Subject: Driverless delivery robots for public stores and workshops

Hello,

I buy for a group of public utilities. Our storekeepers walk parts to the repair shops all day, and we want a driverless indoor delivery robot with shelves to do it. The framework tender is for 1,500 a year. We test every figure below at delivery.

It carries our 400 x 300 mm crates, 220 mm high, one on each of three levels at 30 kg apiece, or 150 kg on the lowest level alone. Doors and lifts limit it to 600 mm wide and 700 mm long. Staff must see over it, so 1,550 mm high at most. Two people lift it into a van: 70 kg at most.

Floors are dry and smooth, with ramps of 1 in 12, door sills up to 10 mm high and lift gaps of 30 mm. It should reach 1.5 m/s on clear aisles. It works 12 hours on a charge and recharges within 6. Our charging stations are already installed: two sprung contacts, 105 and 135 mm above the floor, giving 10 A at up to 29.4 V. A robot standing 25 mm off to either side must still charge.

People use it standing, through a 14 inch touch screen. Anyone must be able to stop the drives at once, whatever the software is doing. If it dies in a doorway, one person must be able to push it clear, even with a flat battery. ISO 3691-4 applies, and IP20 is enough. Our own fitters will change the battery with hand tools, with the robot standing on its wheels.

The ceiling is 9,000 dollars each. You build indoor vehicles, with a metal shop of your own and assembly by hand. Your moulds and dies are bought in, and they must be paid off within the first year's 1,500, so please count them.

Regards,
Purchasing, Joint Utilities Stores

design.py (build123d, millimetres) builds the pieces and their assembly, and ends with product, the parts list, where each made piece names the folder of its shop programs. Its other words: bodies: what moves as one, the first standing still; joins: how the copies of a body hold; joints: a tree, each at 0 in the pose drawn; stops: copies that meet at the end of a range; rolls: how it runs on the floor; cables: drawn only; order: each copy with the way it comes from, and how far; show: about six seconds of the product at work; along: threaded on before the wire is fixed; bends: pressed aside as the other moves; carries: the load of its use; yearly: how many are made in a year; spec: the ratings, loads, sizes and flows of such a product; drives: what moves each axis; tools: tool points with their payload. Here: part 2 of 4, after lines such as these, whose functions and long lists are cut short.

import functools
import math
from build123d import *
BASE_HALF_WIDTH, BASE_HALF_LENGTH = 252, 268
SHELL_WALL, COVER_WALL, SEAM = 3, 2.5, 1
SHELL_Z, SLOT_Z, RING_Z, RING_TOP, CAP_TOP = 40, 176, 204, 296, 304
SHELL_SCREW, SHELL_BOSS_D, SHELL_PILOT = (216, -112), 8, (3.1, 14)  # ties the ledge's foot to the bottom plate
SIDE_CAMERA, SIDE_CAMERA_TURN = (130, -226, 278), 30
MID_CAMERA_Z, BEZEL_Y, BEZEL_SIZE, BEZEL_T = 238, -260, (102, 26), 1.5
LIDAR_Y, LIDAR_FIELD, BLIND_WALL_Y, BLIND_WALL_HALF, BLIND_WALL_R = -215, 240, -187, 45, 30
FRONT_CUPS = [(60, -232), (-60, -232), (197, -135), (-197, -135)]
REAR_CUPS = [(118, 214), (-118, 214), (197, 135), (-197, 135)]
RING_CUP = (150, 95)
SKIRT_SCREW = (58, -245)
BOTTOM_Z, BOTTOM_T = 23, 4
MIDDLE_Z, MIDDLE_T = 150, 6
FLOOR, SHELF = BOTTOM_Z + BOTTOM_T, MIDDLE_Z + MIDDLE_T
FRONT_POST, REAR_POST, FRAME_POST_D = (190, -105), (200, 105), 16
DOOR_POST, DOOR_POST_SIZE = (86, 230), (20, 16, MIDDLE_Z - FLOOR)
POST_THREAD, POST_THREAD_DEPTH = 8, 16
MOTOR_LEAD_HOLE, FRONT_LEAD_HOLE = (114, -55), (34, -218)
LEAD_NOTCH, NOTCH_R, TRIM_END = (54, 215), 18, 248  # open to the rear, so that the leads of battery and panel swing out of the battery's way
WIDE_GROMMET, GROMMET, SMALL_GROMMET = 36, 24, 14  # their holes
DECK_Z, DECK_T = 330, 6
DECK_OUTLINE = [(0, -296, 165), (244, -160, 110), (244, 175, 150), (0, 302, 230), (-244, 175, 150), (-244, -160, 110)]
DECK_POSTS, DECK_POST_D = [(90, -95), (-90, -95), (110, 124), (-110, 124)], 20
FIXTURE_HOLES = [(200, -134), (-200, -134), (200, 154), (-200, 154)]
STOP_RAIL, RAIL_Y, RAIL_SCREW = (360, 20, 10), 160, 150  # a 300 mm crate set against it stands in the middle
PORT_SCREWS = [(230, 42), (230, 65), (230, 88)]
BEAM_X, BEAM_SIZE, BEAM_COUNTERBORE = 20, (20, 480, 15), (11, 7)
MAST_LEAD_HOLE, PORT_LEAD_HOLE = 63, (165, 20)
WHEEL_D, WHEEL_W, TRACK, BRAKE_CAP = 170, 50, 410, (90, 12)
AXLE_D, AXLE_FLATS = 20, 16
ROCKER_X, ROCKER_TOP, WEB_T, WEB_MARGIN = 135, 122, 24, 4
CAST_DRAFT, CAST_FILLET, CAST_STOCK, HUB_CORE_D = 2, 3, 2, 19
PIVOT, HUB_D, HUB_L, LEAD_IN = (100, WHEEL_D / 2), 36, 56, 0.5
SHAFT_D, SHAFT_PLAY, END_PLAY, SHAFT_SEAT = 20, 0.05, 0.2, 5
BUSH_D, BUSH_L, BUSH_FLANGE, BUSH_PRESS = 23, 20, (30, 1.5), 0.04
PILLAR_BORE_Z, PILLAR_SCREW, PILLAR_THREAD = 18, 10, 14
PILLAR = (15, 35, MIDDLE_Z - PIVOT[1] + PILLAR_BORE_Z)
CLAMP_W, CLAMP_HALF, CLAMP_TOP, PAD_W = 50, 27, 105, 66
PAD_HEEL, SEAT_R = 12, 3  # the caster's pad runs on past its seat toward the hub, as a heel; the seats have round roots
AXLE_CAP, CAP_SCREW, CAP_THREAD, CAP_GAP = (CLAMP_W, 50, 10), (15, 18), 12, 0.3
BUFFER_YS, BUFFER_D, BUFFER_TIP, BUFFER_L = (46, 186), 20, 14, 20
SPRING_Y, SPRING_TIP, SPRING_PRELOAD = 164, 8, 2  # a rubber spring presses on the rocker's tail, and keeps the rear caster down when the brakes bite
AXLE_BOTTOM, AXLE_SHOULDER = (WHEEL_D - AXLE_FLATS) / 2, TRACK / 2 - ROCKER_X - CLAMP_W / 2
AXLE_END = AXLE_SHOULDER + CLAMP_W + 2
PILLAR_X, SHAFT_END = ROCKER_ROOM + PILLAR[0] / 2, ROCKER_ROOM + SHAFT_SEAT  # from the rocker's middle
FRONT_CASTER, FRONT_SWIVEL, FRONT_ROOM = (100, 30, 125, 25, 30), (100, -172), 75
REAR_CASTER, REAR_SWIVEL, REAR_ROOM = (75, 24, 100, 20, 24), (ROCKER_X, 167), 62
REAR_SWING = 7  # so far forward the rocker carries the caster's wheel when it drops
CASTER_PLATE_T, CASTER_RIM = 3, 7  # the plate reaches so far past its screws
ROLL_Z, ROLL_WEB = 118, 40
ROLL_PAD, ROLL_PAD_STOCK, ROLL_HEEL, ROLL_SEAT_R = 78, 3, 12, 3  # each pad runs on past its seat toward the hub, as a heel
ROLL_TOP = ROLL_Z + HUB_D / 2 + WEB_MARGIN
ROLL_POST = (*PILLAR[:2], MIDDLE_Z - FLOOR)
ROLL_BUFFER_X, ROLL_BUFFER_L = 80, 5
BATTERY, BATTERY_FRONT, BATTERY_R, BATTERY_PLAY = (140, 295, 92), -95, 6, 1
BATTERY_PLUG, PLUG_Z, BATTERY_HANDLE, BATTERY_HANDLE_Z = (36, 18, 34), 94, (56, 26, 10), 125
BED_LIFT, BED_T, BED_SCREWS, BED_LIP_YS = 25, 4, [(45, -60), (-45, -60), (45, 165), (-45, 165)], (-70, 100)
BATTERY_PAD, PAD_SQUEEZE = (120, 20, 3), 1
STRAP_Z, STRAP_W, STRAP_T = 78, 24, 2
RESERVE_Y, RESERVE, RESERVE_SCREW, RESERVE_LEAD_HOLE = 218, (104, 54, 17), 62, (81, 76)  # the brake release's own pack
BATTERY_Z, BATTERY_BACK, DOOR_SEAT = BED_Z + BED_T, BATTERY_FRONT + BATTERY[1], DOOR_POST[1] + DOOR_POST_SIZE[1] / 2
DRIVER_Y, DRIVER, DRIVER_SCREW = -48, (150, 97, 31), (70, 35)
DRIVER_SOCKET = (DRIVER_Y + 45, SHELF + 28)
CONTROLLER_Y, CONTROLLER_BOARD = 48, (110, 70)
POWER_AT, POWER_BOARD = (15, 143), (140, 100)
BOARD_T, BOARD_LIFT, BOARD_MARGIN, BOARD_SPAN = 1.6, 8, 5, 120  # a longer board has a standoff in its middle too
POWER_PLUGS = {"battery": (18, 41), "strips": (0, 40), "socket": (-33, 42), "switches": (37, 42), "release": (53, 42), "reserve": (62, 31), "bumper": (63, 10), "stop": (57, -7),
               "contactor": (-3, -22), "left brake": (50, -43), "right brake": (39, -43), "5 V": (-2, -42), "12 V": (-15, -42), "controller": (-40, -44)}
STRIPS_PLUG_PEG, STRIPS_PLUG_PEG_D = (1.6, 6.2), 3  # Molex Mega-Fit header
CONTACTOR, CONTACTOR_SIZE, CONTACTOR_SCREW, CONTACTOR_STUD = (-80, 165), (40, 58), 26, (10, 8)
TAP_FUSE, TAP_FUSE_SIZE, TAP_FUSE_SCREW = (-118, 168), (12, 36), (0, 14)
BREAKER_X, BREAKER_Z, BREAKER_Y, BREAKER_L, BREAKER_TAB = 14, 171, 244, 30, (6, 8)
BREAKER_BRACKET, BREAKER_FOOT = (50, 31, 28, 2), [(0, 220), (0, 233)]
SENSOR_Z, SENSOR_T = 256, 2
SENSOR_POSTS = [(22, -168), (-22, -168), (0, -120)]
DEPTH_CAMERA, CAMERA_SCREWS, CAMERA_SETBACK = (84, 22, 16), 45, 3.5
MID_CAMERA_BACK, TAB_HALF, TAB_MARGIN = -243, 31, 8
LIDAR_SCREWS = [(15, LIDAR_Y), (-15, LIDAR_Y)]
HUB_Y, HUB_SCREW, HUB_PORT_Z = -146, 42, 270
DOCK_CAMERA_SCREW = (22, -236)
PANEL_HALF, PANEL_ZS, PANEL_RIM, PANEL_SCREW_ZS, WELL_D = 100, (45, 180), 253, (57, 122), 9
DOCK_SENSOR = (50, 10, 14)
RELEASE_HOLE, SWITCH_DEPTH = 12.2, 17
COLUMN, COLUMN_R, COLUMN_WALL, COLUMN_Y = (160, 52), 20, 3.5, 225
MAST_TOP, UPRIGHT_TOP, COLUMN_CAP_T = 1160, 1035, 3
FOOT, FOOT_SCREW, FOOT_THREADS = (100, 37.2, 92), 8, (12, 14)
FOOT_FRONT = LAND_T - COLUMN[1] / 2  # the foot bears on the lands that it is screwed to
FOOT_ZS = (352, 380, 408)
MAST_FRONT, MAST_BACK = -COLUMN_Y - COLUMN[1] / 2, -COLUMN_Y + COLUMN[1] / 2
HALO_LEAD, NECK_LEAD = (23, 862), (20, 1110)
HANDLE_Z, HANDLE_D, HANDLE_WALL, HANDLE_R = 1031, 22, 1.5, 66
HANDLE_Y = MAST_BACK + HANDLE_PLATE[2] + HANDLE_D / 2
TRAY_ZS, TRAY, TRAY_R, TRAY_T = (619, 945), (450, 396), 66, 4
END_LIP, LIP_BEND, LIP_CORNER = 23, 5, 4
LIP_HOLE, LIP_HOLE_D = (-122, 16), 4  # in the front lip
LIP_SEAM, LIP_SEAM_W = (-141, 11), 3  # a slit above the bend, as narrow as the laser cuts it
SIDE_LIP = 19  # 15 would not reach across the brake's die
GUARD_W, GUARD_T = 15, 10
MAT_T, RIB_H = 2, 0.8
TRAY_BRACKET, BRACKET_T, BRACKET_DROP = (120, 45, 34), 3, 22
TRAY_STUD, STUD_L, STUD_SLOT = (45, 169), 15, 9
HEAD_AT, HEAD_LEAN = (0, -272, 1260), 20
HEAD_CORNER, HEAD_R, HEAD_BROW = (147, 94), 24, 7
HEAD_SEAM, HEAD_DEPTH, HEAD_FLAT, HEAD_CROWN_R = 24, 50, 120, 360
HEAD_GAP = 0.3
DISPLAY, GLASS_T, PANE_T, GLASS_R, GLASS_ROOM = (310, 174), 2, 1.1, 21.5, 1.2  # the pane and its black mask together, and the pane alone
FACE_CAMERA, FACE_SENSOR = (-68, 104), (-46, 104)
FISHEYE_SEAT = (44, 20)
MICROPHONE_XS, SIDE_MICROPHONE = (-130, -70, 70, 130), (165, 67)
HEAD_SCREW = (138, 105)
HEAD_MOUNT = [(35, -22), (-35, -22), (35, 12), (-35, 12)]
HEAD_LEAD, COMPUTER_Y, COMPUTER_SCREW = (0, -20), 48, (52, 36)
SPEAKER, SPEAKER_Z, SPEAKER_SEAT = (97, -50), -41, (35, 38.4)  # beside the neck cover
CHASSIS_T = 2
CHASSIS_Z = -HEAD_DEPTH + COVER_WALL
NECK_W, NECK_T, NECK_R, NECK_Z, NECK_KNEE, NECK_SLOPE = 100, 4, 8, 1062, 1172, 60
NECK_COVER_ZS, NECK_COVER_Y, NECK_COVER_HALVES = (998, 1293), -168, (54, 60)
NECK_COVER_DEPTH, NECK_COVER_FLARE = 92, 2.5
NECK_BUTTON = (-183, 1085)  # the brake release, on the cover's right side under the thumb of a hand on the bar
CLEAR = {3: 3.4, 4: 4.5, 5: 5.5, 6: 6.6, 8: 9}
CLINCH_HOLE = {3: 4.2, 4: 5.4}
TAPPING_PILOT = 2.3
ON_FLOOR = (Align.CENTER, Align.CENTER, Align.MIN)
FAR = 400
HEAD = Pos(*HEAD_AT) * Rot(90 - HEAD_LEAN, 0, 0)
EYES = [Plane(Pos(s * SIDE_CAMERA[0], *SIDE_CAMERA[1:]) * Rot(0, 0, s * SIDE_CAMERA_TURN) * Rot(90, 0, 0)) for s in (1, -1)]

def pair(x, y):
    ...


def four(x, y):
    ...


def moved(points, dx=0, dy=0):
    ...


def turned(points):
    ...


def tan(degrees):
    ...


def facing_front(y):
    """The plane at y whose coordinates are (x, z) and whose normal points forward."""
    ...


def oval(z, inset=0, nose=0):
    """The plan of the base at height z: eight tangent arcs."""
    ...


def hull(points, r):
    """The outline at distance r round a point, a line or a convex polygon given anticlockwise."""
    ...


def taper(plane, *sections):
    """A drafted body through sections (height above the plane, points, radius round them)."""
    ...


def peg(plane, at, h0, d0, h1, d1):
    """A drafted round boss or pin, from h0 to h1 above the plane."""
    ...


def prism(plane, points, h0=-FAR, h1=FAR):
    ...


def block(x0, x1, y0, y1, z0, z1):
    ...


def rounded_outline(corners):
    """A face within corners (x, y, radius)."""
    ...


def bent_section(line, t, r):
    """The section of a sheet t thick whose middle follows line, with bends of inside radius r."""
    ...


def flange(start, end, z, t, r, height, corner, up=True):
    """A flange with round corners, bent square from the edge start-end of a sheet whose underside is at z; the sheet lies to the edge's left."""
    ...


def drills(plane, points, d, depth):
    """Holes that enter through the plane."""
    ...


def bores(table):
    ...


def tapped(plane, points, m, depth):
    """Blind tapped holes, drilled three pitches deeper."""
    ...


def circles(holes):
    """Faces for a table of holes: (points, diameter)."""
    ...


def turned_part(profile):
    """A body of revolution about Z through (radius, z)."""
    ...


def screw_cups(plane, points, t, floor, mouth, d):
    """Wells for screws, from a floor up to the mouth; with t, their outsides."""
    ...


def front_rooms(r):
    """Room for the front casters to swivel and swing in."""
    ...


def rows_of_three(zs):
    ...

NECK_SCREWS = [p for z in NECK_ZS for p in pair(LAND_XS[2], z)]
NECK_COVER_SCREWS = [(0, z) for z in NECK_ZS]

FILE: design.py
TRAY_CORNER = (TRAY[0] / 2 - TRAY_R, TRAY[1] / 2 - TRAY_R)
TRAY_FLAT_R = TRAY_R - LIP_BEND - TRAY_T


def tray_lips():
    """(start, end, height) of the four lips."""
    (x, y), r = TRAY_CORNER, TRAY_FLAT_R
    return [((-x, -y - r), (x, -y - r), END_LIP), ((x, y + r), (-x, y + r), END_LIP), ((x + r, -y), (x + r, y), SIDE_LIP), ((-x - r, y), (-x - r, -y), SIDE_LIP)]


def lip_seam():
    """The slit in the front lip, as (x, z)."""
    (x, low), half = LIP_SEAM, LIP_SEAM_W / 2
    return [(x - half, low), (x + half, low), (x + half, END_LIP + 1), (x - half, END_LIP + 1)]


@functools.cache
def make_tray():
    with BuildPart() as tray:
        with BuildSketch():
            add(Face(hull(four(*TRAY_CORNER), TRAY_FLAT_R)))
            add(circles([(four(*TRAY_STUD), 5)]), mode=Mode.SUBTRACT)
        extrude(amount=TRAY_T)
        add([flange(a, b, 0, TRAY_T, LIP_BEND, height, LIP_CORNER) for a, b, height in tray_lips()])
        add(drills(facing_front(-TRAY[1] / 2), [LIP_HOLE], LIP_HOLE_D, TRAY_T), mode=Mode.SUBTRACT)
        add(prism(facing_front(-TRAY[1] / 2), lip_seam(), -TRAY_T, 0), mode=Mode.SUBTRACT)
    return tray.part


@functools.cache
def make_corner_guard():
    """A rubber channel over a corner of the tray, about the corner's centre; its middle lies on +X."""
    inner, low, high = TRAY_R - GUARD_W, (TRAY_T - GUARD_T) / 2, (TRAY_T + GUARD_T) / 2
    with BuildPart() as guard:
        with BuildSketch(Plane.XZ.rotated((0, 0, -44.5))):
            add(rounded_outline([(inner, low, 1), (TRAY_R + 1, low, 3), (TRAY_R + 1, high, 3), (inner, high, 1), (inner, TRAY_T, 0), (TRAY_FLAT_R, TRAY_T, 0), (TRAY_FLAT_R, 0, 0), (inner, 0, 0)]))
        revolve(axis=Axis.Z, revolution_arc=89)
    return guard.part


@functools.cache
def make_tray_mat():
    patch, pitch, ribs = 100, 12, 7
    with BuildPart() as mat:
        extrude(Face(hull(four(*TRAY_CORNER), TRAY_R - GUARD_W - 0.5)), MAT_T, dir=(0, 0, 1))
        with BuildSketch(Plane.XY.offset(MAT_T)):
            for i in range(4):
                for j in range(3):
                    with Locations(Location(((i - 1.5) * patch, (j - 1) * patch), 90 * ((i + j) % 2))):
                        with GridLocations(pitch, 0, ribs, 1):
                            Rectangle(4, pitch * ribs)
        extrude(amount=RIB_H)
    return mat.part


# Slots take up the error in the columns' spacing
BRACKET_SLOTS = [[(x, y + s * (STUD_SLOT - CLEAR[5]) / 2) for s in (1, -1)] for x, y in pair(TRAY_STUD[0], -MAST_BACK - TRAY_STUD[1])]


def tray_bracket_line():
    _, reach, drop = TRAY_BRACKET
    return [(reach, -BRACKET_T / 2), (BRACKET_T / 2, -BRACKET_T / 2), (BRACKET_T / 2, -drop)]


@functools.cache
def make_tray_bracket():
    """Stands against the column's face at y = 0, with its seat at z = 0."""
    with BuildPart() as bracket:
        extrude(Plane.YZ * bent_section(tray_bracket_line(), BRACKET_T, BRACKET_T), TRAY_BRACKET[0] / 2, both=True)
        extrude([Face(hull(slot, CLEAR[5] / 2)) for slot in BRACKET_SLOTS], BRACKET_T, dir=(0, 0, -1), mode=Mode.SUBTRACT)
        add(drills(Plane.XZ, rows_of_three([-BRACKET_DROP]), CLEAR[5], BRACKET_T), mode=Mode.SUBTRACT)
    return bracket.part


# ---------------------------------------------------------------- head and neck

HEAD_FACE = four(*HEAD_CORNER)
HEAD_WAIST = [(x, y + HEAD_BROW * (y > 0)) for x, y in HEAD_FACE]
HEAD_SCREWS = four(*HEAD_SCREW)
LEDGE_Z = -GLASS_T - COVER_WALL
BOSS_END = 2 - HEAD_SEAM


def head_front_body(t):
    if t == 0:
        return taper(Plane.XY, (0, HEAD_FACE, HEAD_R - 1.2), (-1.5, HEAD_FACE, HEAD_R), (-HEAD_SEAM, HEAD_WAIST, HEAD_R + 1.5))
    start = [(x, y + (y > 0) * HEAD_BROW * t / (HEAD_SEAM - 1.5) / 2) for x, y in HEAD_FACE]
    return taper(Plane.XY, (-GLASS_T - t, start, HEAD_R + 0.2 - t), (-HEAD_SEAM - 0.5, HEAD_WAIST, HEAD_R + 1.5 - t))


def fisheye_seat(play=0, low=112, high=140):
    """The oval opening in the top of the head, half in each shell."""
    plane = Plane((0, 0, -HEAD_SEAM), x_dir=(1, 0, 0), z_dir=(0, 1, 0))
    core, r = pair((FISHEYE_SEAT[0] - FISHEYE_SEAT[1]) / 2, 0), FISHEYE_SEAT[1] / 2 - play
    return taper(plane, (low, core, r), (high, core, r))


def microphone_holes():
    x, y, z = HEAD_CORNER[0] + HEAD_R + 1, HEAD_CORNER[1] + HEAD_R + 1, -HEAD_SEAM / 2
    return [((u, -y, z), (0, 1, 0), 2.5, 5) for u in MICROPHONE_XS] + [((s * x, SIDE_MICROPHONE[1], z), (-s, 0, 0), 2.5, 5) for s in (1, -1)]


def boss_corings():
    """Keep the roots of the screw bosses thin, under the glass"""
    return [peg(Plane.XY, p, BOSS_END + 14, 3.2, 0, 3.6) for p in HEAD_SCREWS]


@functools.cache
def make_head_front(drilled=True):
    with BuildPart() as shell:
        add(head_front_body(0))
        add(head_front_body(COVER_WALL), mode=Mode.SUBTRACT)
        add(taper(Plane.XY, (-GLASS_T, HEAD_FACE, GLASS_R), (1, HEAD_FACE, GLASS_R + 0.1)), mode=Mode.SUBTRACT)
        add(prism(Plane.XY, four(DISPLAY[0] / 2 + 5 + GLASS_ROOM, DISPLAY[1] / 2 + 7 + GLASS_ROOM), LEDGE_Z - 0.5, 0), mode=Mode.SUBTRACT)
        add([peg(Plane.XY, p, LEDGE_Z + 0.5, 6.6, BOSS_END, 6) for p in HEAD_SCREWS])
        add([peg(Plane.XY, p, BOSS_END - 0.1, TAPPING_PILOT + 0.1, BOSS_END + 12, TAPPING_PILOT - 0.15) for p in HEAD_SCREWS], mode=Mode.SUBTRACT)
        add(drills(Plane.XY, [FACE_CAMERA], 10, 5) + drills(Plane.XY, [FACE_SENSOR], 4, 5) + boss_corings() + [fisheye_seat()], mode=Mode.SUBTRACT)
        if drilled:
            add(bores(microphone_holes()), mode=Mode.SUBTRACT)
    return shell.part


def head_back_body(t):
    crown = hull(pair(HEAD_FLAT / 2, HEAD_CROWN_R - HEAD_DEPTH), HEAD_CROWN_R - t)
    with BuildPart() as body:
        add(taper(Plane.XY, (-HEAD_SEAM - HEAD_GAP + t / 5, HEAD_WAIST, HEAD_R + 1.5 - t), (-HEAD_DEPTH - 4.5, HEAD_WAIST, HEAD_R - 1.5 - t)))
        extrude(Plane.XZ * Face(crown), FAR, both=True, mode=Mode.INTERSECT)
        fillet([e for e in body.edges() if e.center().Z < -HEAD_SEAM - 1 and abs((e % 0.5).Z) < 0.5 and abs(e.center().Y) + abs(e.center().X) > HEAD_FLAT], 6 - t)
        add(screw_cups(Plane.XY, HEAD_SCREWS, t, BOSS_END - COVER_WALL, -HEAD_DEPTH, 7), mode=Mode.SUBTRACT)
    return body.part


def head_cup_floors():
    return [peg(Plane.XY, p, BOSS_END, 11.6, -HEAD_SEAM - 1, 11.8) for p in HEAD_SCREWS]


def speaker_seat():
    """A ring that seals the speaker's rim to its grille"""
    inside, outside = SPEAKER_SEAT
    ring = peg(Plane.XY, SPEAKER, -HEAD_DEPTH, outside + 0.3, SPEAKER_Z, outside) - peg(Plane.XY, SPEAKER, -HEAD_DEPTH, inside - 0.3, SPEAKER_Z, inside)
    return ring & head_back_body(1)


def head_vents():
    """Slots for the computer's air and for the speaker"""
    slots = [moved(pair(9, 0), s * 90, COMPUTER_Y + 8 * k) for s in (1, -1) for k in range(-4, 5)]
    slots += [moved(pair(half, 6 * k), *SPEAKER) for k, half in zip(range(-2, 3), (8, 13, 14, 13, 8))]
    return [taper(Plane.XY, (-HEAD_DEPTH - 1, core, 1.5), (-HEAD_DEPTH + 14, core, 1.5)) for core in slots]


@functools.cache
def make_head_back():
    with BuildPart() as shell:
        add(head_back_body(0))
        add(head_back_body(COVER_WALL), mode=Mode.SUBTRACT)
        add(head_cup_floors())
        add(speaker_seat())
        add(drills(Plane.XY.offset(BOSS_END), HEAD_SCREWS, CLEAR[3], 4), mode=Mode.SUBTRACT)
        add(drills(Plane.XY.offset(CHASSIS_Z), HEAD_MOUNT, CLEAR[4], 4) + drills(Plane.XY.offset(CHASSIS_Z), [HEAD_LEAD], GROMMET + 1, 4), mode=Mode.SUBTRACT)
        add(head_vents() + [fisheye_seat()], mode=Mode.SUBTRACT)
    return shell.part


COMPUTER_SCREWS = moved(four(*COMPUTER_SCREW), 0, COMPUTER_Y)
CHASSIS_CUT = [([HEAD_LEAD], GROMMET + 1)]
CHASSIS_CLINCH = [(HEAD_MOUNT, CLINCH_HOLE[4]), (COMPUTER_SCREWS, CLINCH_HOLE[3])]


def chassis_outline():
    return Face(hull(moved(four(54, 64), 0, 29), 5))


@functools.cache
def make_head_chassis():
    """Carries the computer"""
    with BuildPart() as plate:
        with BuildSketch():
            add(chassis_outline())
            add(circles(CHASSIS_CUT + CHASSIS_CLINCH), mode=Mode.SUBTRACT)
        extrude(amount=CHASSIS_T)
    return plate.part


def on_head_back(v, out=0):
    """(y, z) of the point v up the flat of the head's back, and out behind it."""
    point = (HEAD * Pos(0, v, -HEAD_DEPTH - out)).position
    return point.Y, point.Z


def neck_line():
    """The middle of the neck bracket's sheet: up the mast, forward over its top, and up the back of the head."""
    y, (top_y, top_z) = MAST_BACK + NECK_T / 2, on_head_back(25, NECK_T / 2)
    rise = (y - top_y + (top_z - NECK_KNEE) * tan(HEAD_LEAN)) / (tan(NECK_SLOPE) + tan(HEAD_LEAN))
    return [(y, NECK_Z), (y, NECK_KNEE), (y - rise * tan(NECK_SLOPE), NECK_KNEE + rise), (top_y, top_z)]


@functools.cache
def make_neck_bracket():
    seat, back = Plane(HEAD).offset(-HEAD_DEPTH), facing_front(MAST_BACK)
    with BuildPart() as bracket:
        extrude(Plane.YZ * bent_section(neck_line(), NECK_T, NECK_R), NECK_W / 2, both=True)
        add(drills(back, NECK_SCREWS + NECK_COVER_SCREWS, CLEAR[5], NECK_T) + drills(back, [NECK_LEAD], GROMMET, NECK_T), mode=Mode.SUBTRACT)
        add(drills(seat, HEAD_MOUNT, CLEAR[4], NECK_T) + drills(seat, [HEAD_LEAD], GROMMET, NECK_T), mode=Mode.SUBTRACT)
    return bracket.part


def neck_cover_body(t):
    (low, high), back = NECK_COVER_ZS, facing_front(NECK_COVER_Y)
    core = pair(NECK_COVER_HALVES[1] - 9, high - 9) + pair(9 - NECK_COVER_HALVES[0], low + 9)
    body = taper(back, (t, core, 8 - t), (t + NECK_COVER_DEPTH, core, 8 + NECK_COVER_FLARE - t))
    slope = prism(Plane.YZ, [(NECK_COVER_Y + 1 - t, 1197), (NECK_COVER_Y + 1, high + 9), (NECK_COVER_Y - 29 - t, high + 9)])
    return body.cut(slope, *screw_cups(back, NECK_COVER_SCREWS, t, NECK_COVER_Y - MAST_BACK - NECK_T - COVER_WALL, -1, 12))


def before_neck_cover(shift=0):
    """Mast, head and handlebars."""
    y, top, r = MAST_BACK + 0.2 + shift, MAST_TOP + COLUMN_CAP_T + 0.5 + shift, HANDLE_D / 2 + 1 + shift
    corners = [(y, 900), (y, HANDLE_Z - r - 1), (HANDLE_Y + r - 0.5, HANDLE_Z - r), (HANDLE_Y + r - 0.5, HANDLE_Z + r), (y, HANDLE_Z + r + 1), (y, top)]
    corners += [on_head_back(-82, 0.3 + shift), on_head_back(90, 0.3 + shift), (-FAR, on_head_back(90)[1]), (-FAR, 900)]
    return prism(Plane.YZ, corners)


def neck_button_seat():
    """The planes of the cover's right side, outside and inside, at the brake release button."""
    (low, high), (narrow, wide), (y, z) = NECK_COVER_ZS, NECK_COVER_HALVES, NECK_BUTTON
    lean, draft = math.atan2(wide - narrow, high - low - 18), NECK_COVER_FLARE / NECK_COVER_DEPTH
    x = narrow - 9 + (z - low - 9) * math.tan(lean) + (8 + (NECK_COVER_Y - y) * draft) / math.cos(lean)
    outside = Plane((-x, y, z), z_dir=(-math.cos(lean), draft, -math.sin(lean)))
    return outside, outside.offset(-COVER_WALL * (1 + draft) / math.hypot(1, draft))


NECK_SEAT, NECK_SEAT_INSIDE = neck_button_seat()
NECK_COVER_DRILLED = [(NECK_SEAT.origin, -NECK_SEAT.z_dir, RELEASE_HOLE, 8)]


@functools.cache
def make_neck_cover(drilled=True):
    with BuildPart() as cover:
        add(neck_cover_body(0))
        add(neck_cover_body(COVER_WALL), mode=Mode.SUBTRACT)
        add(before_neck_cover(), mode=Mode.SUBTRACT)
        add(drills(facing_front(MAST_BACK), NECK_COVER_SCREWS, CLEAR[5], 8), mode=Mode.SUBTRACT)
        if drilled:
            add(bores(NECK_COVER_DRILLED), mode=Mode.SUBTRACT)
    return cover.part


# ---------------------------------------------------------------- frame and running gear

FRAME_POSTS = pair(*REAR_POST) + pair(*FRONT_POST)
POSTS = FRAME_POSTS + pair(*DOOR_POST)
PILLAR_HOLES = [(0, s * PILLAR_SCREW) for s in (1, -1)]
PILLAR_SCREWS = [p for s in (1, -1) for p in moved(four(PILLAR_X, PILLAR_SCREW), s * ROCKER_X, PIVOT[0])]
ROLL_POST_SCREWS, ROLL_BUFFERS = moved(four(PILLAR_SCREW, PILLAR_X), 0, FRONT_SWIVEL[1]), pair(ROLL_BUFFER_X, FRONT_SWIVEL[1])
BUFFERS, SPRINGS = [(s * ROCKER_X, y) for s in (1, -1) for y in BUFFER_YS], pair(ROCKER_X, SPRING_Y)
DRIVER_SCREWS = moved(four(*DRIVER_SCREW), 0, DRIVER_Y)
CONTACTOR_HOLES = [(0, CONTACTOR_SCREW), (0, -CONTACTOR_SCREW)]
GEAR_SCREWS = moved(CONTACTOR_HOLES, *CONTACTOR) + BREAKER_FOOT + moved([TAP_FUSE_SCREW], *TAP_FUSE)
RESERVE_SCREWS = pair(RESERVE_SCREW, RESERVE_Y)


def board_holes(size):
    return four(size[0] / 2 - BOARD_MARGIN, size[1] / 2 - BOARD_MARGIN) + [(0, 0)] * (size[0] > BOARD_SPAN)


BOARD_POSTS = moved(board_holes(POWER_BOARD), *POWER_AT) + moved(board_holes(CONTROLLER_BOARD), 0, CONTROLLER_Y)
FOOT_SCREWS = [p for s in (-1, 1) for p in moved(four(BEAM_X, FOOT_SCREW), 0, s * COLUMN_Y)]
SKIRT_SCREWS = pair(*SKIRT_SCREW) + turned(pair(*SKIRT_SCREW) + pair(*SHELL_SCREW))
# Holes of the plates: (points, diameter) where cut, (points, thread) where tapped
BOTTOM_CUT = [(POSTS, CLEAR[8]), (ROLL_POST_SCREWS, CLEAR[6]), (pair(*SHELL_SCREW), CLEAR[4])]
BOTTOM_TAPPED = [(BED_SCREWS + SKIRT_SCREWS + RESERVE_SCREWS, 4)]
MIDDLE_CUT = [(POSTS + DECK_POSTS, CLEAR[8]), (PILLAR_SCREWS + ROLL_POST_SCREWS, CLEAR[6]), (pair(*MOTOR_LEAD_HOLE), WIDE_GROMMET), ([FRONT_LEAD_HOLE, RESERVE_LEAD_HOLE], SMALL_GROMMET)]
MIDDLE_TAPPED = [(BUFFERS + SPRINGS + ROLL_BUFFERS, 6), (FRONT_CUPS + REAR_CUPS + four(*RING_CUP) + DRIVER_SCREWS + GEAR_SCREWS + SENSOR_POSTS, 4), (BOARD_POSTS + pair(*DOCK_CAMERA_SCREW), 3)]
DECK_CUT = [(FOOT_SCREWS, CLEAR[6]), ([(MAST_LEAD_HOLE, -COLUMN_Y)], GROMMET)]
DECK_TAPPED = [(FIXTURE_HOLES, 8), (pair(RAIL_SCREW, RAIL_Y), 6)]


def wheel_gaps(half):
    """Room for the drive wheels in a plate."""
    return [Face(hull(moved(four(50, half - 10), s * (TRACK - WHEEL_W + 108) / 2), 10)) for s in (1, -1)]


def bottom_outline():
    """Each motor with its axle cap comes out downward through it."""
    inner = ROCKER_X - CLAMP_W / 2 - 6
    with BuildSketch() as outline:
        add(Face(oval(0, 11)))
        add([Face(hull(moved(four(46, AXLE_CAP[1] / 2), *p), 4)) for p in pair(inner + 50, 0)], mode=Mode.SUBTRACT)
        add(wheel_gaps(WHEEL_D / 2 + 3), mode=Mode.SUBTRACT)
        add(front_rooms(FRONT_ROOM) + [Face(hull([(x, y), (x, y - REAR_SWING)], REAR_ROOM)) for x, y in pair(*REAR_SWIVEL)], mode=Mode.SUBTRACT)
        for swivels, room in ((pair(*FRONT_SWIVEL), FRONT_ROOM), (pair(*REAR_SWIVEL), REAR_ROOM)):
            add([Face(hull([(x, y), (2 * x, 2 * y)], room - 14)) for x, y in swivels], mode=Mode.SUBTRACT)
    return outline.sketch


def lead_notch(at, r):
    return Face(hull([at, (at[0], at[1] + BASE_HALF_LENGTH)], r))


def middle_outline():
    with BuildSketch() as outline:
        add(Face(oval(0, 10)))
        add(wheel_gaps(72) + [lead_notch(p, NOTCH_R) for p in pair(*LEAD_NOTCH)], mode=Mode.SUBTRACT)
        add([Face(hull(moved(four(60, 10), 0, -265), 5)), Face(hull(moved(four(12, 20), 0, -252), 5))], mode=Mode.SUBTRACT)  # docking camera
        add([Face(hull([(x, y), (2 * x, y)], SHELL_BOSS_D / 2 + 3)) for x, y in pair(*SHELL_SCREW)], mode=Mode.SUBTRACT)  # the rear shell's bosses pass on their way down
    return outline.sketch


def plate(outline, holes, thickness):
    with BuildPart() as part:
        with BuildSketch():
            add(outline)
            add(circles(holes), mode=Mode.SUBTRACT)
        extrude(amount=thickness)
    return part.part


@functools.cache
def make_bottom_plate():
    return plate(bottom_outline(), BOTTOM_CUT + BOTTOM_TAPPED, BOTTOM_T)


@functools.cache
def make_middle_plate():
    return plate(middle_outline(), MIDDLE_CUT + MIDDLE_TAPPED, MIDDLE_T)


@functools.cache
def make_deck():
    with BuildPart() as deck:
        add(plate(rounded_outline(DECK_OUTLINE), DECK_CUT + DECK_TAPPED, DECK_T))
        for points, m in ((DECK_POSTS, 6), (PORT_SCREWS, 3)):
            with Locations(*[(x, y, DECK_T) for x, y in points]):
                CounterSinkHole(CLEAR[m] / 2, 1.12 * m, counter_sink_angle=90)
    return deck.part


@functools.cache
def make_stop_rail():
    """Keeps heavy loads from standing too far back on the deck."""
    length, width, height = STOP_RAIL
    return plate(Face(Wire.make_polygon(four(length / 2, width / 2))), [(pair(RAIL_SCREW, 0), CLEAR[6])], height)

# Posts: (diameter, length, thread below, thread above)
FRAME_POST_SIZE = (FRAME_POST_D, MIDDLE_Z - FLOOR, POST_THREAD, POST_THREAD)
SHAFT_SIZE = (SHAFT_D - SHAFT_PLAY, 2 * SHAFT_END, POST_THREAD, POST_THREAD)
DECK_POST_SIZE = (DECK_POST_D, DECK_Z - DECK_T - SHELF, POST_THREAD, 6)


def post(d, length, below, above):
    with BuildPart() as part:
        Cylinder(d / 2, length, align=ON_FLOOR)
        chamfer(part.edges().filter_by(GeomType.CIRCLE), 0.5)
        add(tapped(Plane.XY.offset(length), [(0, 0)], above, POST_THREAD_DEPTH) + tapped(-Plane.XY, [(0, 0)], below, POST_THREAD_DEPTH), mode=Mode.SUBTRACT)
    return part.part


@functools.cache
def make_frame_post():
    return post(*FRAME_POST_SIZE)


@functools.cache
def make_rocker_shaft():
    """Clamped between two pillars or roll posts; its length gives the rocker or the roll beam its end play."""
    return post(*SHAFT_SIZE)


@functools.cache
def make_deck_post():
    return post(*DECK_POST_SIZE)


BEAM_HOLES = [(0, s * COLUMN_Y + d) for s in (1, -1) for d in (FOOT_SCREW, -FOOT_SCREW)]


@functools.cache
def make_deck_beam():
    """Ties the two column feet together under the deck."""
    with BuildPart() as beam:
        Box(*BEAM_SIZE, align=ON_FLOOR)
        add(drills(-Plane.XY, BEAM_HOLES, CLEAR[6], BEAM_SIZE[2]) + drills(-Plane.XY, BEAM_HOLES, *BEAM_COUNTERBORE), mode=Mode.SUBTRACT)
    return beam.part


FOOT_FACE_HOLES = moved(rows_of_three(FOOT_ZS), 0, -DECK_Z)
FOOT_LEAD_IN = 1.5


@functools.cache
def make_column_foot():
    with BuildPart() as foot:
        with Locations((0, FOOT_FRONT + FOOT[1] / 2)):
            Box(*FOOT, align=ON_FLOOR)
        chamfer(foot.faces().sort_by(Axis.Z)[-1].edges(), FOOT_LEAD_IN)
        add(tapped(facing_front(FOOT_FRONT), FOOT_FACE_HOLES, 5, FOOT_THREADS[0]), mode=Mode.SUBTRACT)
        add(tapped(-Plane.XY, four(BEAM_X, FOOT_SCREW), 6, FOOT_THREADS[1]), mode=Mode.SUBTRACT)
    return foot.part


AXLE_SLOT, CLAMP_FACE = AXLE_D + 0.1, AXLE_BOTTOM + CAP_GAP
PAD_FACE, PAD_YS = REAR_CASTER[2], (REAR_SWIVEL[1] - PAD_W / 2, REAR_SWIVEL[1] + PAD_W / 2)
PAD_SCREWS = moved(four(REAR_CASTER[4], REAR_CASTER[4]), 0, REAR_SWIVEL[1])
# Faces milled on the rocker's underside: (from y, to y, z, radius of the roots)
ROCKER_SEATS = [(-CLAMP_HALF - WEB_MARGIN - SEAT_R, AXLE_CAP[1] / 2 + SEAT_R, CLAMP_FACE, SEAT_R), (-AXLE_SLOT / 2, AXLE_SLOT / 2, AXLE_BOTTOM + AXLE_FLATS, 0),
                (REAR_SWIVEL[1] - REAR_CASTER[4] - CASTER_RIM - SEAT_R, PAD_YS[1] + WEB_MARGIN + SEAT_R, PAD_FACE, SEAT_R)]


def rocker_web():
    """The web runs round clamp, hub and pad, as (y, z)."""
    front, back, r = -CLAMP_HALF - WEB_MARGIN, PAD_YS[1] + WEB_MARGIN, HUB_D / 2 + WEB_MARGIN
    clamp, pad, low = CLAMP_FACE - CAST_STOCK - WEB_MARGIN, PAD_FACE - CAST_STOCK - WEB_MARGIN, PIVOT[1] - r
    return rounded_outline([(front, ROCKER_TOP, 7), (front, clamp, 7), (CLAMP_HALF + 3, clamp, 10), (PIVOT[0] - r, low, r), (PIVOT[0] + 0.55 * r, low, r),
                            (PAD_YS[0] - 6, pad, 8), (back, pad, 7), (back, ROCKER_TOP, 7)])


def lug(u0, u1, z0, z1):
    return rounded_outline([(u0, z0, 3), (u1, z0, 3), (u1, z1, 3), (u0, z1, 3)])


def die_casting(parting, features):
    """A web with its hub and lugs, each (outline, width), drafted both ways from the parting plane."""
    with BuildPart() as casting:
        for outline, width in features:
            extrude(parting * outline, width / 2, both=True, taper=CAST_DRAFT)
        cheeks = [f for f in casting.faces().filter_by(parting) if f.inner_wires()]
        fillet([edge for cheek in cheeks for wire in cheek.inner_wires() for edge in wire.edges()], CAST_FILLET)
    return casting.part


def hub_cores(parting, at):
    """The die's two pins, which meet in the middle of a hub."""
    face = HUB_L / 2 + CAST_STOCK
    return [peg(parting, at, 0, HUB_CORE_D - 2 * face * tan(CAST_DRAFT), s * face, HUB_CORE_D) for s in (1, -1)]


@functools.cache
def rocker_casting():
    """Parted on its middle plane, with the hub cored from both sides, so that one casting serves both sides."""
    features = [(rocker_web(), WEB_T), (circles([([PIVOT], HUB_D)])[0], HUB_L + 2 * CAST_STOCK), (lug(-CLAMP_HALF, CLAMP_HALF, CLAMP_FACE - CAST_STOCK, CLAMP_TOP), CLAMP_W),
                (lug(PAD_YS[0] - PAD_HEEL, PAD_YS[1], PAD_FACE - CAST_STOCK, ROCKER_TOP - WEB_MARGIN), PAD_W)]
    with BuildPart() as casting:
        add(die_casting(Plane.YZ, features))
        add(hub_cores(Plane.YZ, PIVOT), mode=Mode.SUBTRACT)
    return casting.part


@functools.cache
def make_rocker_arm():
    """Sits on the axle's upper flat; the cap clamps the lower one."""
    with BuildPart() as rocker:
        add(rocker_casting())
        for y0, y1, z, r in ROCKER_SEATS:
            extrude(Plane.YZ * rounded_outline([(y0, 0, 0), (y1, 0, 0), (y1, z, r), (y0, z, r)]), PAD_W, both=True, mode=Mode.SUBTRACT)
        add([block(*sorted((s * HUB_L / 2, s * FAR)), -FAR, PIVOT[0] + HUB_D / 2 + WEB_MARGIN, 0, FAR) for s in (1, -1)], mode=Mode.SUBTRACT)
        add(drills(Plane.YZ.offset(HUB_L / 2), [PIVOT], BUSH_D, HUB_L), mode=Mode.SUBTRACT)
        chamfer([e for e in rocker.edges().filter_by(GeomType.CIRCLE) if abs(e.radius - BUSH_D / 2) < 0.01], LEAD_IN)
        add(tapped(-Plane.XY.offset(CLAMP_FACE), four(*CAP_SCREW), 6, CAP_THREAD), mode=Mode.SUBTRACT)
        add(drills(Plane.XY.offset(ROCKER_TOP), PAD_SCREWS, 6, ROCKER_TOP - PAD_FACE), mode=Mode.SUBTRACT)
    return rocker.part


def buffer_stop(offset, length, pivot_z, back_z):
    """The angle at which an arm's back meets the rim of a buffer that hangs at an offset from its pivot."""
    reach, high = abs(offset) + BUFFER_TIP / 2, MIDDLE_Z - length - pivot_z
    return round(math.copysign(math.degrees(math.acos((back_z - pivot_z) / math.hypot(reach, high)) - math.atan2(reach, high)), offset), 2)


@functools.cache
def make_axle_cap():
    return plate(Face(Wire.make_polygon(four(AXLE_CAP[0] / 2, AXLE_CAP[1] / 2))), [(four(*CAP_SCREW), CLEAR[6])], AXLE_CAP[2])


def pillar(size, bore_z, ends):
    """A length of flat bar with a seat for a shaft in its inner cheek, tapped at the given ends."""
    width = size[0]
    cheek, bore = -Plane.YZ.offset(-width / 2), [(0, -bore_z)]
    with BuildPart() as bar:
        Box(*size, align=ON_FLOOR)
        add(drills(cheek, bore, SHAFT_D, SHAFT_SEAT) + drills(cheek, bore, CLEAR[POST_THREAD], width), mode=Mode.SUBTRACT)
        chamfer(bar.edges().filter_by(GeomType.CIRCLE).sort_by(Axis.X)[0], LEAD_IN)
        add([hole for end in ends for hole in tapped(end, PILLAR_HOLES, 6, PILLAR_THREAD)], mode=Mode.SUBTRACT)
    return bar.part


@functools.cache
def make_shaft_pillar():
    """Hangs under the middle plate, one on each side of a rocker, and seats an end of its shaft."""
    return pillar(PILLAR, PILLAR_BORE_Z, [Plane.XY.offset(PILLAR[2])])


@functools.cache
def make_roll_post():
    """Stands between bottom and middle plate, one before and one behind the roll beam, and seats an end of its shaft."""
    return pillar(ROLL_POST, ROLL_Z - FLOOR, [Plane.XY.offset(ROLL_POST[2]), -Plane.XY])


ROLL_SEAT, ROLL_PAD_XS = FRONT_CASTER[2], (FRONT_SWIVEL[0] - ROLL_PAD / 2 - ROLL_HEEL, FRONT_SWIVEL[0] + ROLL_PAD / 2)
ROLL_SEAT_ROOT = FRONT_SWIVEL[0] - ROLL_PAD / 2 - ROLL_SEAT_R
ROLL_PAD_SCREWS = [p for x, _ in pair(*FRONT_SWIVEL) for p in moved(four(FRONT_CASTER[4], FRONT_CASTER[4]), x)]


def roll_web():
    """The web runs round the hub and both pads, as (x, z)."""
    r, end, pad = HUB_D / 2 + WEB_MARGIN, ROLL_PAD_XS[1] + WEB_MARGIN, ROLL_SEAT - ROLL_PAD_STOCK - WEB_MARGIN
    half = [(r / 2, ROLL_Z - r, r), (ROLL_PAD_XS[0] - 4, pad, 8), (end, pad, 7), (end, ROLL_TOP, 7)]
    return rounded_outline(half + [(-x, z, corner) for x, z, corner in half[::-1]])


@functools.cache
def roll_casting():
    """Parted on its middle plane, with the hub cored from both sides; it fits either way round."""
    pads = [(lug(*sorted(s * x for x in ROLL_PAD_XS), ROLL_SEAT - ROLL_PAD_STOCK, ROLL_TOP - WEB_MARGIN), ROLL_PAD) for s in (1, -1)]
    face = HUB_L / 2 + CAST_STOCK
    with BuildPart() as casting:
        add(die_casting(Plane.XZ, [(roll_web(), ROLL_WEB), (circles([([(0, ROLL_Z)], HUB_D)])[0], 2 * face), *pads]))
        add(hub_cores(Plane.XZ, (0, ROLL_Z)), mode=Mode.SUBTRACT)
    return casting.part


@functools.cache
def make_roll_beam():
    """A front caster is screwed under each end."""
    with BuildPart() as beam:
        add(roll_casting())
        for root, out in ((s * ROLL_SEAT_ROOT, s * FAR) for s in (1, -1)):
            seat = rounded_outline([(root, 0, 0), (out, 0, 0), (out, ROLL_SEAT, 0), (root, ROLL_SEAT, ROLL_SEAT_R)])
            extrude(Plane.XZ * seat, ROLL_PAD, both=True, mode=Mode.SUBTRACT)
        add([block(-HUB_D, HUB_D, *sorted((s * HUB_L / 2, s * FAR)), 0, FAR) for s in (1, -1)], mode=Mode.SUBTRACT)
        add(drills(facing_front(-HUB_L / 2), [(0, ROLL_Z)], BUSH_D, HUB_L), mode=Mode.SUBTRACT)
        chamfer([e for e in beam.edges().filter_by(GeomType.CIRCLE) if abs(e.radius - BUSH_D / 2) < 0.01], LEAD_IN)
        add(drills(Plane.XY.offset(ROLL_TOP), ROLL_PAD_SCREWS, 6, ROLL_TOP - ROLL_SEAT), mode=Mode.SUBTRACT)
    return beam.part


DOOR_POST_HOLES, DOOR_THREAD = [(0, z - FLOOR) for z in sorted((*PANEL_SCREW_ZS, STRAP_Z))], 10


@functools.cache
def make_door_post():
    """Flanks the battery's way out, and takes the screws of its strap and of the charging panel."""
    _, depth, height = DOOR_POST_SIZE
    with BuildPart() as jamb:
        Box(*DOOR_POST_SIZE, align=ON_FLOOR)
        add([hole for end in (Plane.XY.offset(height), -Plane.XY) for hole in tapped(end, [(0, 0)], POST_THREAD, POST_THREAD_DEPTH)], mode=Mode.SUBTRACT)
        add(tapped(Plane.ZX.offset(depth / 2), [p[::-1] for p in DOOR_POST_HOLES], 4, DOOR_THREAD), mode=Mode.SUBTRACT)
    return jamb.part


BED_HALF, BED_FRONT, BED_CORNER = BATTERY[0] / 2 + BATTERY_PLAY - LIP_BEND, BATTERY_FRONT + LIP_BEND, 16


def bed_outline():
    half = [(BED_HALF - BED_CORNER, BED_FRONT, 0), (BED_HALF, BED_FRONT + BED_CORNER, 0), (BED_HALF, BATTERY_BACK, 8)]
    return rounded_outline(half + [(-x, y, r) for x, y, r in half[::-1]])


def bed_lips():
    """(start, end) of the lip that stops the battery, and of the two that guide it."""
    (y0, y1), stop = BED_LIP_YS, BED_HALF - BED_CORNER - 5
    return [((-stop, BED_FRONT), (stop, BED_FRONT)), ((BED_HALF, y0), (BED_HALF, y1)), ((-BED_HALF, y1), (-BED_HALF, y0))]


@functools.cache
def make_battery_bed():
    with BuildPart() as bed:
        extrude(bed_outline(), BED_T)
        add([flange(a, b, 0, BED_T, LIP_BEND, SIDE_LIP, LIP_CORNER) for a, b in bed_lips()])
        with Locations(*[(x, y, BED_T) for x, y in BED_SCREWS]):
            CounterSinkHole(CLEAR[4] / 2, 1.12 * 4, counter_sink_angle=90)
    return bed.part


def hat_line(half, end, low, high):
    return [(-end, high), (-half, high), (-half, low), (half, low), (half, high), (end, high)]


STRAP_CROWN = BATTERY_BACK + BATTERY_PAD[2] - PAD_SQUEEZE
STRAP_HAT = hat_line(DOOR_POST[0] - DOOR_POST_SIZE[0] / 2 - 1.5 * STRAP_T, DOOR_POST[0] + DOOR_POST_SIZE[0] / 2, STRAP_CROWN + STRAP_T / 2, DOOR_SEAT + STRAP_T / 2)


@functools.cache
def make_battery_strap():
    """Presses the battery against the lip of its bed."""
    with BuildPart() as strap:
        extrude(bent_section(STRAP_HAT, STRAP_T, STRAP_T), STRAP_W / 2, both=True)
        add(drills(facing_front(DOOR_SEAT), pair(DOOR_POST[0], 0), CLEAR[4], STRAP_T), mode=Mode.SUBTRACT)
    return strap.part


BREAKER_T, BREAKER_HOLE = BREAKER_BRACKET[3], 11.2
BREAKER_LINE = [(BREAKER_Y - BREAKER_BRACKET[1], SHELF + BREAKER_T / 2), (BREAKER_Y + BREAKER_T / 2, SHELF + BREAKER_T / 2), (BREAKER_Y + BREAKER_T / 2, SHELF + BREAKER_BRACKET[2])]


@functools.cache
def make_breaker_bracket():
    """Holds both breakers where a finger reaches them with the charging panel off."""
    with BuildPart() as bracket:
        extrude(Plane.YZ * bent_section(BREAKER_LINE, BREAKER_T, BREAKER_T), BREAKER_BRACKET[0] / 2, both=True)
        add(drills(Plane.XY.offset(SHELF + BREAKER_T), BREAKER_FOOT, CLEAR[4], BREAKER_T), mode=Mode.SUBTRACT)
        add(drills(facing_front(BREAKER_Y), pair(BREAKER_X, BREAKER_Z), BREAKER_HOLE, BREAKER_T), mode=Mode.SUBTRACT)
    return bracket.part


# The three depth cameras stand on planes at their backs, looking along the normal.
CAMERA_BACKS = [eye.offset(-CAMERA_SETBACK - DEPTH_CAMERA[2]) for eye in EYES] + [Plane(Pos(0, MID_CAMERA_BACK, MID_CAMERA_Z) * Rot(90, 0, 0))]


def sensor_tabs():
    """(start, end, height, up) of the tabs that the cameras are screwed to."""
    tabs = []
    for back in CAMERA_BACKS:
        start, end = (back.from_local_coords((x, 0, -2 * SENSOR_T)) for x in (-TAB_HALF, TAB_HALF))
        up = back.origin.Z > SENSOR_Z
        tabs.append(((start.X, start.Y), (end.X, end.Y), TAB_MARGIN + (back.origin.Z - SENSOR_Z if up else SENSOR_Z + SENSOR_T - back.origin.Z), up))
    return tabs


def sensor_outline():
    (a, b, *_), _, (_, c, *_) = sensor_tabs()
    dx, dy = -12 * tan(SIDE_CAMERA_TURN), 12
    half = [(*c, 0), (c[0], c[1] + dy, 0), (a[0] + dx, a[1] + dy, 0), (*a, 0), (*b, 0), (b[0] + dx, b[1] + dy, 5), (60, -128, 10), (20, -108, 10)]
    return rounded_outline(half + [(-x, y, r) for x, y, r in half[::-1]])


SENSOR_CUT = [(SENSOR_POSTS, CLEAR[4]), (LIDAR_SCREWS, CLEAR[3])]
HUB_SCREWS = pair(HUB_SCREW, HUB_Y)
TAB_CORNER = 3


@functools.cache
def make_sensor_bracket():
    with BuildPart() as bracket:
        add(Pos(0, 0, SENSOR_Z) * plate(sensor_outline(), SENSOR_CUT + [(HUB_SCREWS, CLINCH_HOLE[3])], SENSOR_T))
        add([flange(a, b, SENSOR_Z, SENSOR_T, SENSOR_T, height, TAB_CORNER, up) for a, b, height, up in sensor_tabs()])
        add([h for back in CAMERA_BACKS for h in drills(back, pair(CAMERA_SCREWS / 2, 0), CLEAR[3], SENSOR_T)], mode=Mode.SUBTRACT)
    return bracket.part


BOARD_R, BOARD_HOLE = 3, 3.2


def board(size, *pegs):
    return plate(Face(hull(four(size[0] / 2 - BOARD_R, size[1] / 2 - BOARD_R), BOARD_R)), [(board_holes(size), BOARD_HOLE), *pegs], BOARD_T)


@functools.cache
def make_power_board():
    x, y = STRIPS_PLUG_PEG
    return board(POWER_BOARD, (moved([(x, y), (x, -y)], *POWER_PLUGS["strips"]), STRIPS_PLUG_PEG_D))


@functools.cache
def make_controller_board():
    return board(CONTROLLER_BOARD)


# ---------------------------------------------------------------- bought parts

def hex_prism(across, z0, z1):
    r = across / math.sqrt(3)
    return prism(Plane.XY, [(r * math.cos(k * math.pi / 3), r * math.sin(k * math.pi / 3)) for k in range(6)], z0, z1)


@functools.cache
def make_screw(kind, d, length):
    """ISO 7380 button, ISO 4762 cap, ISO 10642 countersunk or pan-head tapping screw."""
    button = {3: (5.7, 1.65), 4: (7.6, 2.2), 5: (9.5, 2.75), 6: (10.5, 3.3), 8: (14, 4.4)}
    if kind == "button":
        across, high = button[d]
        head = [(d / 2, 0), (across / 2, 0), (across / 2, 0.15 * high), (0.42 * across, 0.6 * high), (0.27 * across, high), (0, high)]
    elif kind == "cap":
        high = d
        head = [(d / 2, 0), (5, 0), (5, high - 0.5), (4.5, high), (0, high)]
    elif kind == "countersunk":
        high = 0
        head = [(d / 2, -0.62 * d), (1.12 * d, 0), (0, 0)]
    else:
        high = 0.83 * d
        head = [(d / 2, 0), (0.95 * d, 0), (0.95 * d, 0.48 * d), (0.62 * d, high), (0, high)]
    tip = [(0.1 * d, -length), (d / 2, 0.8 * d - length)] if kind == "tapping" else [(0.4 * d, -length), (d / 2, 0.1 * d - length)]
    with BuildPart() as screw:
        add(turned_part([(0, -length), *tip, *head]))
        add(hex_prism(5 if kind == "cap" else 0.62 * d, high - 0.36 * d, high + 1), mode=Mode.SUBTRACT)
    return screw.part


@functools.cache
def make_nut(m, across, high):
    with BuildPart() as nut:
        add(hex_prism(across, 0, high))
        Hole(m / 2)
    return nut.part


@functools.cache
def make_lock_nut():
    with BuildPart() as nut:
        add(make_nut(5, 8, 4.7))
        add(turned_part([(2.5, 4.7), (3.75, 4.7), (3.2, 6.2), (2.5, 6.2)]))
    return nut.part


@functools.cache
def make_sleeve(bore, outside, length):
    return turned_part([(bore / 2, 0), (outside / 2, 0), (outside / 2, length), (bore / 2, length)])


@functools.cache
def make_grommet(hole):
    """A push-in sleeve under a flange at z = 0, squeezed by its hole."""
    r = hole / 2
    return turned_part([(r - 1, -6.4), (r - 0.3, -6.4), (r + 0.2, -5.5), (r + 0.2, 0), (r + 1, 0), (r + 1, 1.5), (r - 1, 1.5)])


@functools.cache
def make_standoff(m, length):
    """A male-female hexagon standoff that stands on z = 0."""
    with BuildPart() as standoff:
        add(hex_prism(7 if m == 4 else 5.5, 0, length))
        add(drills(Plane.XY, [(0, 0)], m, standoff_stud(m, length)))
        add(drills(Plane.XY.offset(length), [(0, 0)], m, min(length - 2, 10)), mode=Mode.SUBTRACT)
    return standoff.part


def standoff_stud(m, length):
    return 8 if length > 120 else m + 2


@functools.cache
def make_clinch_nut(m, across, high):
    shank = CLINCH_HOLE[m] / 2
    return turned_part([(m / 2, -0.9), (shank, -0.9), (shank, 0), (across / 2, 0), (across / 2, high), (m / 2, high)])


@functools.cache
def make_stud():
    return turned_part([(0, 0), (2.5, 0), (2.5, STUD_L - 0.6), (1.9, STUD_L), (0, STUD_L)])


@functools.cache
def make_edge_trim():
    """Lines a notch of the middle plate, whose top is at z = 0."""
    with BuildPart() as trim:
        extrude(lead_notch((0, 0), NOTCH_R), MIDDLE_T, dir=(0, 0, -1))
        extrude(lead_notch((0, 0), NOTCH_R + 3), 1.5, dir=(0, 0, 1))
        extrude(lead_notch((0, 0), NOTCH_R - 1.5), MIDDLE_T, both=True, mode=Mode.SUBTRACT)
        add(block(-FAR, FAR, TRIM_END - LEAD_NOTCH[1], FAR, -FAR, FAR), mode=Mode.SUBTRACT)
    return trim.part


MOTOR_CORE, MOTOR_BRAKE, MOTOR_JOURNAL, AXLE_BORE = (63, 18), (36, 29), (14, 33), 13  # each is (radius, end)


@functools.cache
def make_motor_stator():
    """About the wheel's centre, Z outward; the hollow axle's flats face along Y. Winding, gears and brake are drawn as one body"""
    (r, w), (brake_r, brake_end), (journal_r, end) = MOTOR_CORE, MOTOR_BRAKE, MOTOR_JOURNAL
    axle = [(AXLE_BORE / 2, -w), (AXLE_BORE / 2, -AXLE_END), (AXLE_D / 2 - 0.5, -AXLE_END), (AXLE_D / 2, 0.5 - AXLE_END), (AXLE_D / 2, -AXLE_SHOULDER), (journal_r, -AXLE_SHOULDER)]
    with BuildPart() as stator:
        add(turned_part(axle + [(journal_r, -w), (r, -w), (r, w), (brake_r, w), (brake_r, brake_end), (journal_r, brake_end), (journal_r, end), (0, end), (0, -w)]))
        add([block(-FAR, FAR, *sorted((s * AXLE_FLATS / 2, s * FAR)), -FAR, -AXLE_SHOULDER) for s in (1, -1)], mode=Mode.SUBTRACT)
    return stator.part


@functools.cache
def make_motor_rotor():
    r, w, cap_r, cap_end = WHEEL_D / 2, WHEEL_W / 2, BRAKE_CAP[0] / 2, WHEEL_W / 2 + BRAKE_CAP[1]
    (core_r, core_w), (brake_r, brake_end), (bearing, end) = (v + 0.1 for v in MOTOR_CORE), (v + 0.5 for v in MOTOR_BRAKE), (MOTOR_JOURNAL[0] + 0.03, MOTOR_JOURNAL[1] + 0.5)
    tread = [p for z in (-12, 0, 12) for p in ((r, z - 1.5), (r - 2, z - 1), (r - 2, z + 1), (r, z + 1.5))]
    tyre = [(66, 3 - w), (68, -w), (r - 7, -w), (r - 2, 3 - w), (r, 7 - w), *tread, (r, w - 7), (r - 2, w - 3), (r - 7, w), (68, w), (66, w - 3)]
    outside = [(bearing, -w), (24, -w), (26, 3 - w), *tyre, (cap_r, w - 3), (cap_r, cap_end - 3), (cap_r - 3, cap_end), (0, cap_end)]
    inside = [(0, end), (bearing, end), (bearing, brake_end), (brake_r, brake_end), (brake_r, core_w), (core_r + 1, core_w), (core_r + 1, -core_w), (bearing, -core_w)]
    return turned_part(outside + inside)


@functools.cache
def make_rocker_bush():
    (flange_d, flange_t), r, bore = BUSH_FLANGE, (BUSH_D + BUSH_PRESS) / 2, SHAFT_D / 2 + 0.02
    return turned_part([(bore, -BUSH_L), (r - 0.3, -BUSH_L), (r, 0.8 - BUSH_L), (r, 0), (flange_d / 2, 0), (flange_d / 2, flange_t), (bore, flange_t)])


@functools.cache
def make_buffer(length, tip):
    """A rubber cone that hangs on its stud under z = 0."""
    return turned_part([(0, -length), (tip / 2, -length), (BUFFER_D / 2, -length / 2), (BUFFER_D / 2, 0), (3, 0), (3, MIDDLE_T), (0, MIDDLE_T)])


@functools.cache
def make_caster_plate(size):
    """The caster's mounting plate and kingpin, under z = 0."""
    hole, t = size[4], CASTER_PLATE_T
    with BuildPart() as top:
        add(Pos(0, 0, -t) * plate(Face(hull(four(hole + 1, hole + 1), CASTER_RIM - 1)), [(four(hole, hole), CLEAR[6])], t))
        add(turned_part([(0, -t), (hole - 2, -t), (hole - 2, -9), (6, -9), (6, -14.1), (12, -14.1), (12, -17), (0, -17)]))
    return top.part


@functools.cache
def make_caster_fork(size):
    wheel, width, height, trail, hole = size
    drop, half = wheel / 2 - height, width / 2 + 0.5
    with BuildPart() as fork:
        add(turned_part([(6.04, -9.05), (hole - 1, -9.05), (hole - 1, -14), (6.04, -14)]))
        for x in (half, -half - 3):
            extrude(Plane.YZ.offset(x) * rounded_outline([(8 - hole, -13, 0), (trail - 6, drop - 9, 7), (trail + 11, drop - 9, 7), (trail + 8, drop + 22, 0), (hole - 8, -13, 0)]), 3, dir=(1, 0, 0))
        add(drills(Plane.YZ.offset(half + 3), [(trail, drop)], 8, 2 * half + 6))
    return fork.part


@functools.cache
def make_caster_wheel(size):
    r, w = size[0] / 2, size[1] / 2
    side = [(4.03, w + 0.4), (9, w + 0.4), (11, w - 3), (r - 11.5, w - 3), (r - 9.5, w), (r - 3, w), (r, w - 4)]
    return turned_part([(u, -v) for u, v in side] + side[::-1])


@functools.cache
def make_box(length, width, height, r):
    """A bought unit in a plain case."""
    with BuildPart() as case:
        with BuildSketch():
            RectangleRounded(length, width, r)
        extrude(amount=height)
    return case.part


@functools.cache
def make_battery():
    back, (width, reach, bar) = BATTERY[1] / 2, BATTERY_HANDLE
    with BuildPart() as pack:
        Box(*BATTERY, align=ON_FLOOR)
        fillet(pack.edges(), BATTERY_R)
        with Locations((LEAD_NOTCH[0] - 4, back + BATTERY_PLUG[1] / 2 - 1, PLUG_Z - BATTERY_Z)):
            Box(BATTERY_PLUG[0], BATTERY_PLUG[1] + 2, BATTERY_PLUG[2], align=ON_FLOOR)  # keyed plug in its socket
        with BuildSketch(Plane.XY.offset(BATTERY_HANDLE_Z - BATTERY_Z)):  # handle
            with Locations((-8, back)):
                RectangleRounded(width + 2 * bar, 2 * reach + bar, bar)
                RectangleRounded(width, 2 * reach - bar, bar / 2, mode=Mode.SUBTRACT)
        extrude(amount=bar)
    return pack.part


@functools.cache
def make_reserve_battery():
    lugs = pair(RESERVE_SCREW, 0)
    with BuildPart() as pack:
        add(plate(Face(hull(lugs, 6)), [(lugs, CLEAR[4])], 2))
        add(make_box(*RESERVE, 4))
    return pack.part


@functools.cache
def make_tap_fuse():
    across, height = TAP_FUSE_SIZE
    with BuildPart() as holder:
        add(plate(Face(hull([(0, 0), TAP_FUSE_SCREW], across / 2 - 1)), [([TAP_FUSE_SCREW], CLEAR[4])], 2))
        Cylinder(across / 2, height, align=ON_FLOOR)
    return holder.part


@functools.cache
def make_contactor():
    (across, height), (offset, stud) = CONTACTOR_SIZE, CONTACTOR_STUD
    with BuildPart() as contactor:
        add(plate(Face(hull(CONTACTOR_HOLES, 6)), [(CONTACTOR_HOLES, CLEAR[4])], 2))
        Cylinder(across / 2, height, align=ON_FLOOR)
        add(drills(Plane.XY.offset(height + stud), [(0, offset), (0, -offset)], 7, stud))
    return contactor.part


@functools.cache
def make_dock_sensor():
    """Its front plate lies on the plinth, at z = 0."""
    length, height, depth = DOCK_SENSOR
    with BuildPart() as sensor:
        add(make_box(length + 6, height + 5, 1.5, 2))
        add(prism(Plane.XY, four(length / 2, height / 2), -depth, 0))
        add(drills(Plane.XY.offset(1.5), [(-18, 0), (0, 0), (18, 0)], 6, 0.5), mode=Mode.SUBTRACT)
    return sensor.part


@functools.cache
def make_motor_driver():
    length, width, height = DRIVER
    with BuildPart() as driver:
        add(plate(Face(hull(four(length / 2 - 2, width / 2 - 2), 2)), [(four(*DRIVER_SCREW), CLEAR[4])], 3))
        add(make_box(length - 24, width, height - 5, 2))
        add([block(-55, 55, y - 1, y + 1, 3, height) for y in range(-40, 41, 10)])  # cooling fins
        add([block(*sorted((s * 60, s * 68)), -22, 22, 10, 23) for s in (1, -1)])  # motor and encoder sockets
        add(block(-20, 40, 41, 48.5, 3, DRIVER_SOCKET[1] - SHELF))  # supply terminals and CAN socket
    return driver.part


@functools.cache
def make_lidar():
    """Hangs from z = 0; its window scans in the middle of the slot."""
    low = SLOT_Z + 3 - SENSOR_Z
    with BuildPart() as lidar:
        add(turned_part([(0, low), (15, low), (17, low + 2), (18, low + 18), (20, low + 19), (20, low + 30), (24, low + 30), (24, 0), (0, 0)]))
        add(drills(Plane.XY, moved(LIDAR_SCREWS, 0, -LIDAR_Y), 3, 6), mode=Mode.SUBTRACT)
    return lidar.part


@functools.cache
def make_depth_camera():
    length, height, depth = DEPTH_CAMERA
    with BuildPart() as camera:
        extrude(Face(hull(pair((length - height) / 2, 0), height / 2)), depth, dir=(0, 0, 1))
        add(drills(Plane.XY.offset(depth), [(-22, 0), (0, 0), (22, 0)], 9, 1) + drills(-Plane.XY, pair(CAMERA_SCREWS / 2, 0), 3, 6), mode=Mode.SUBTRACT)
    return camera.part
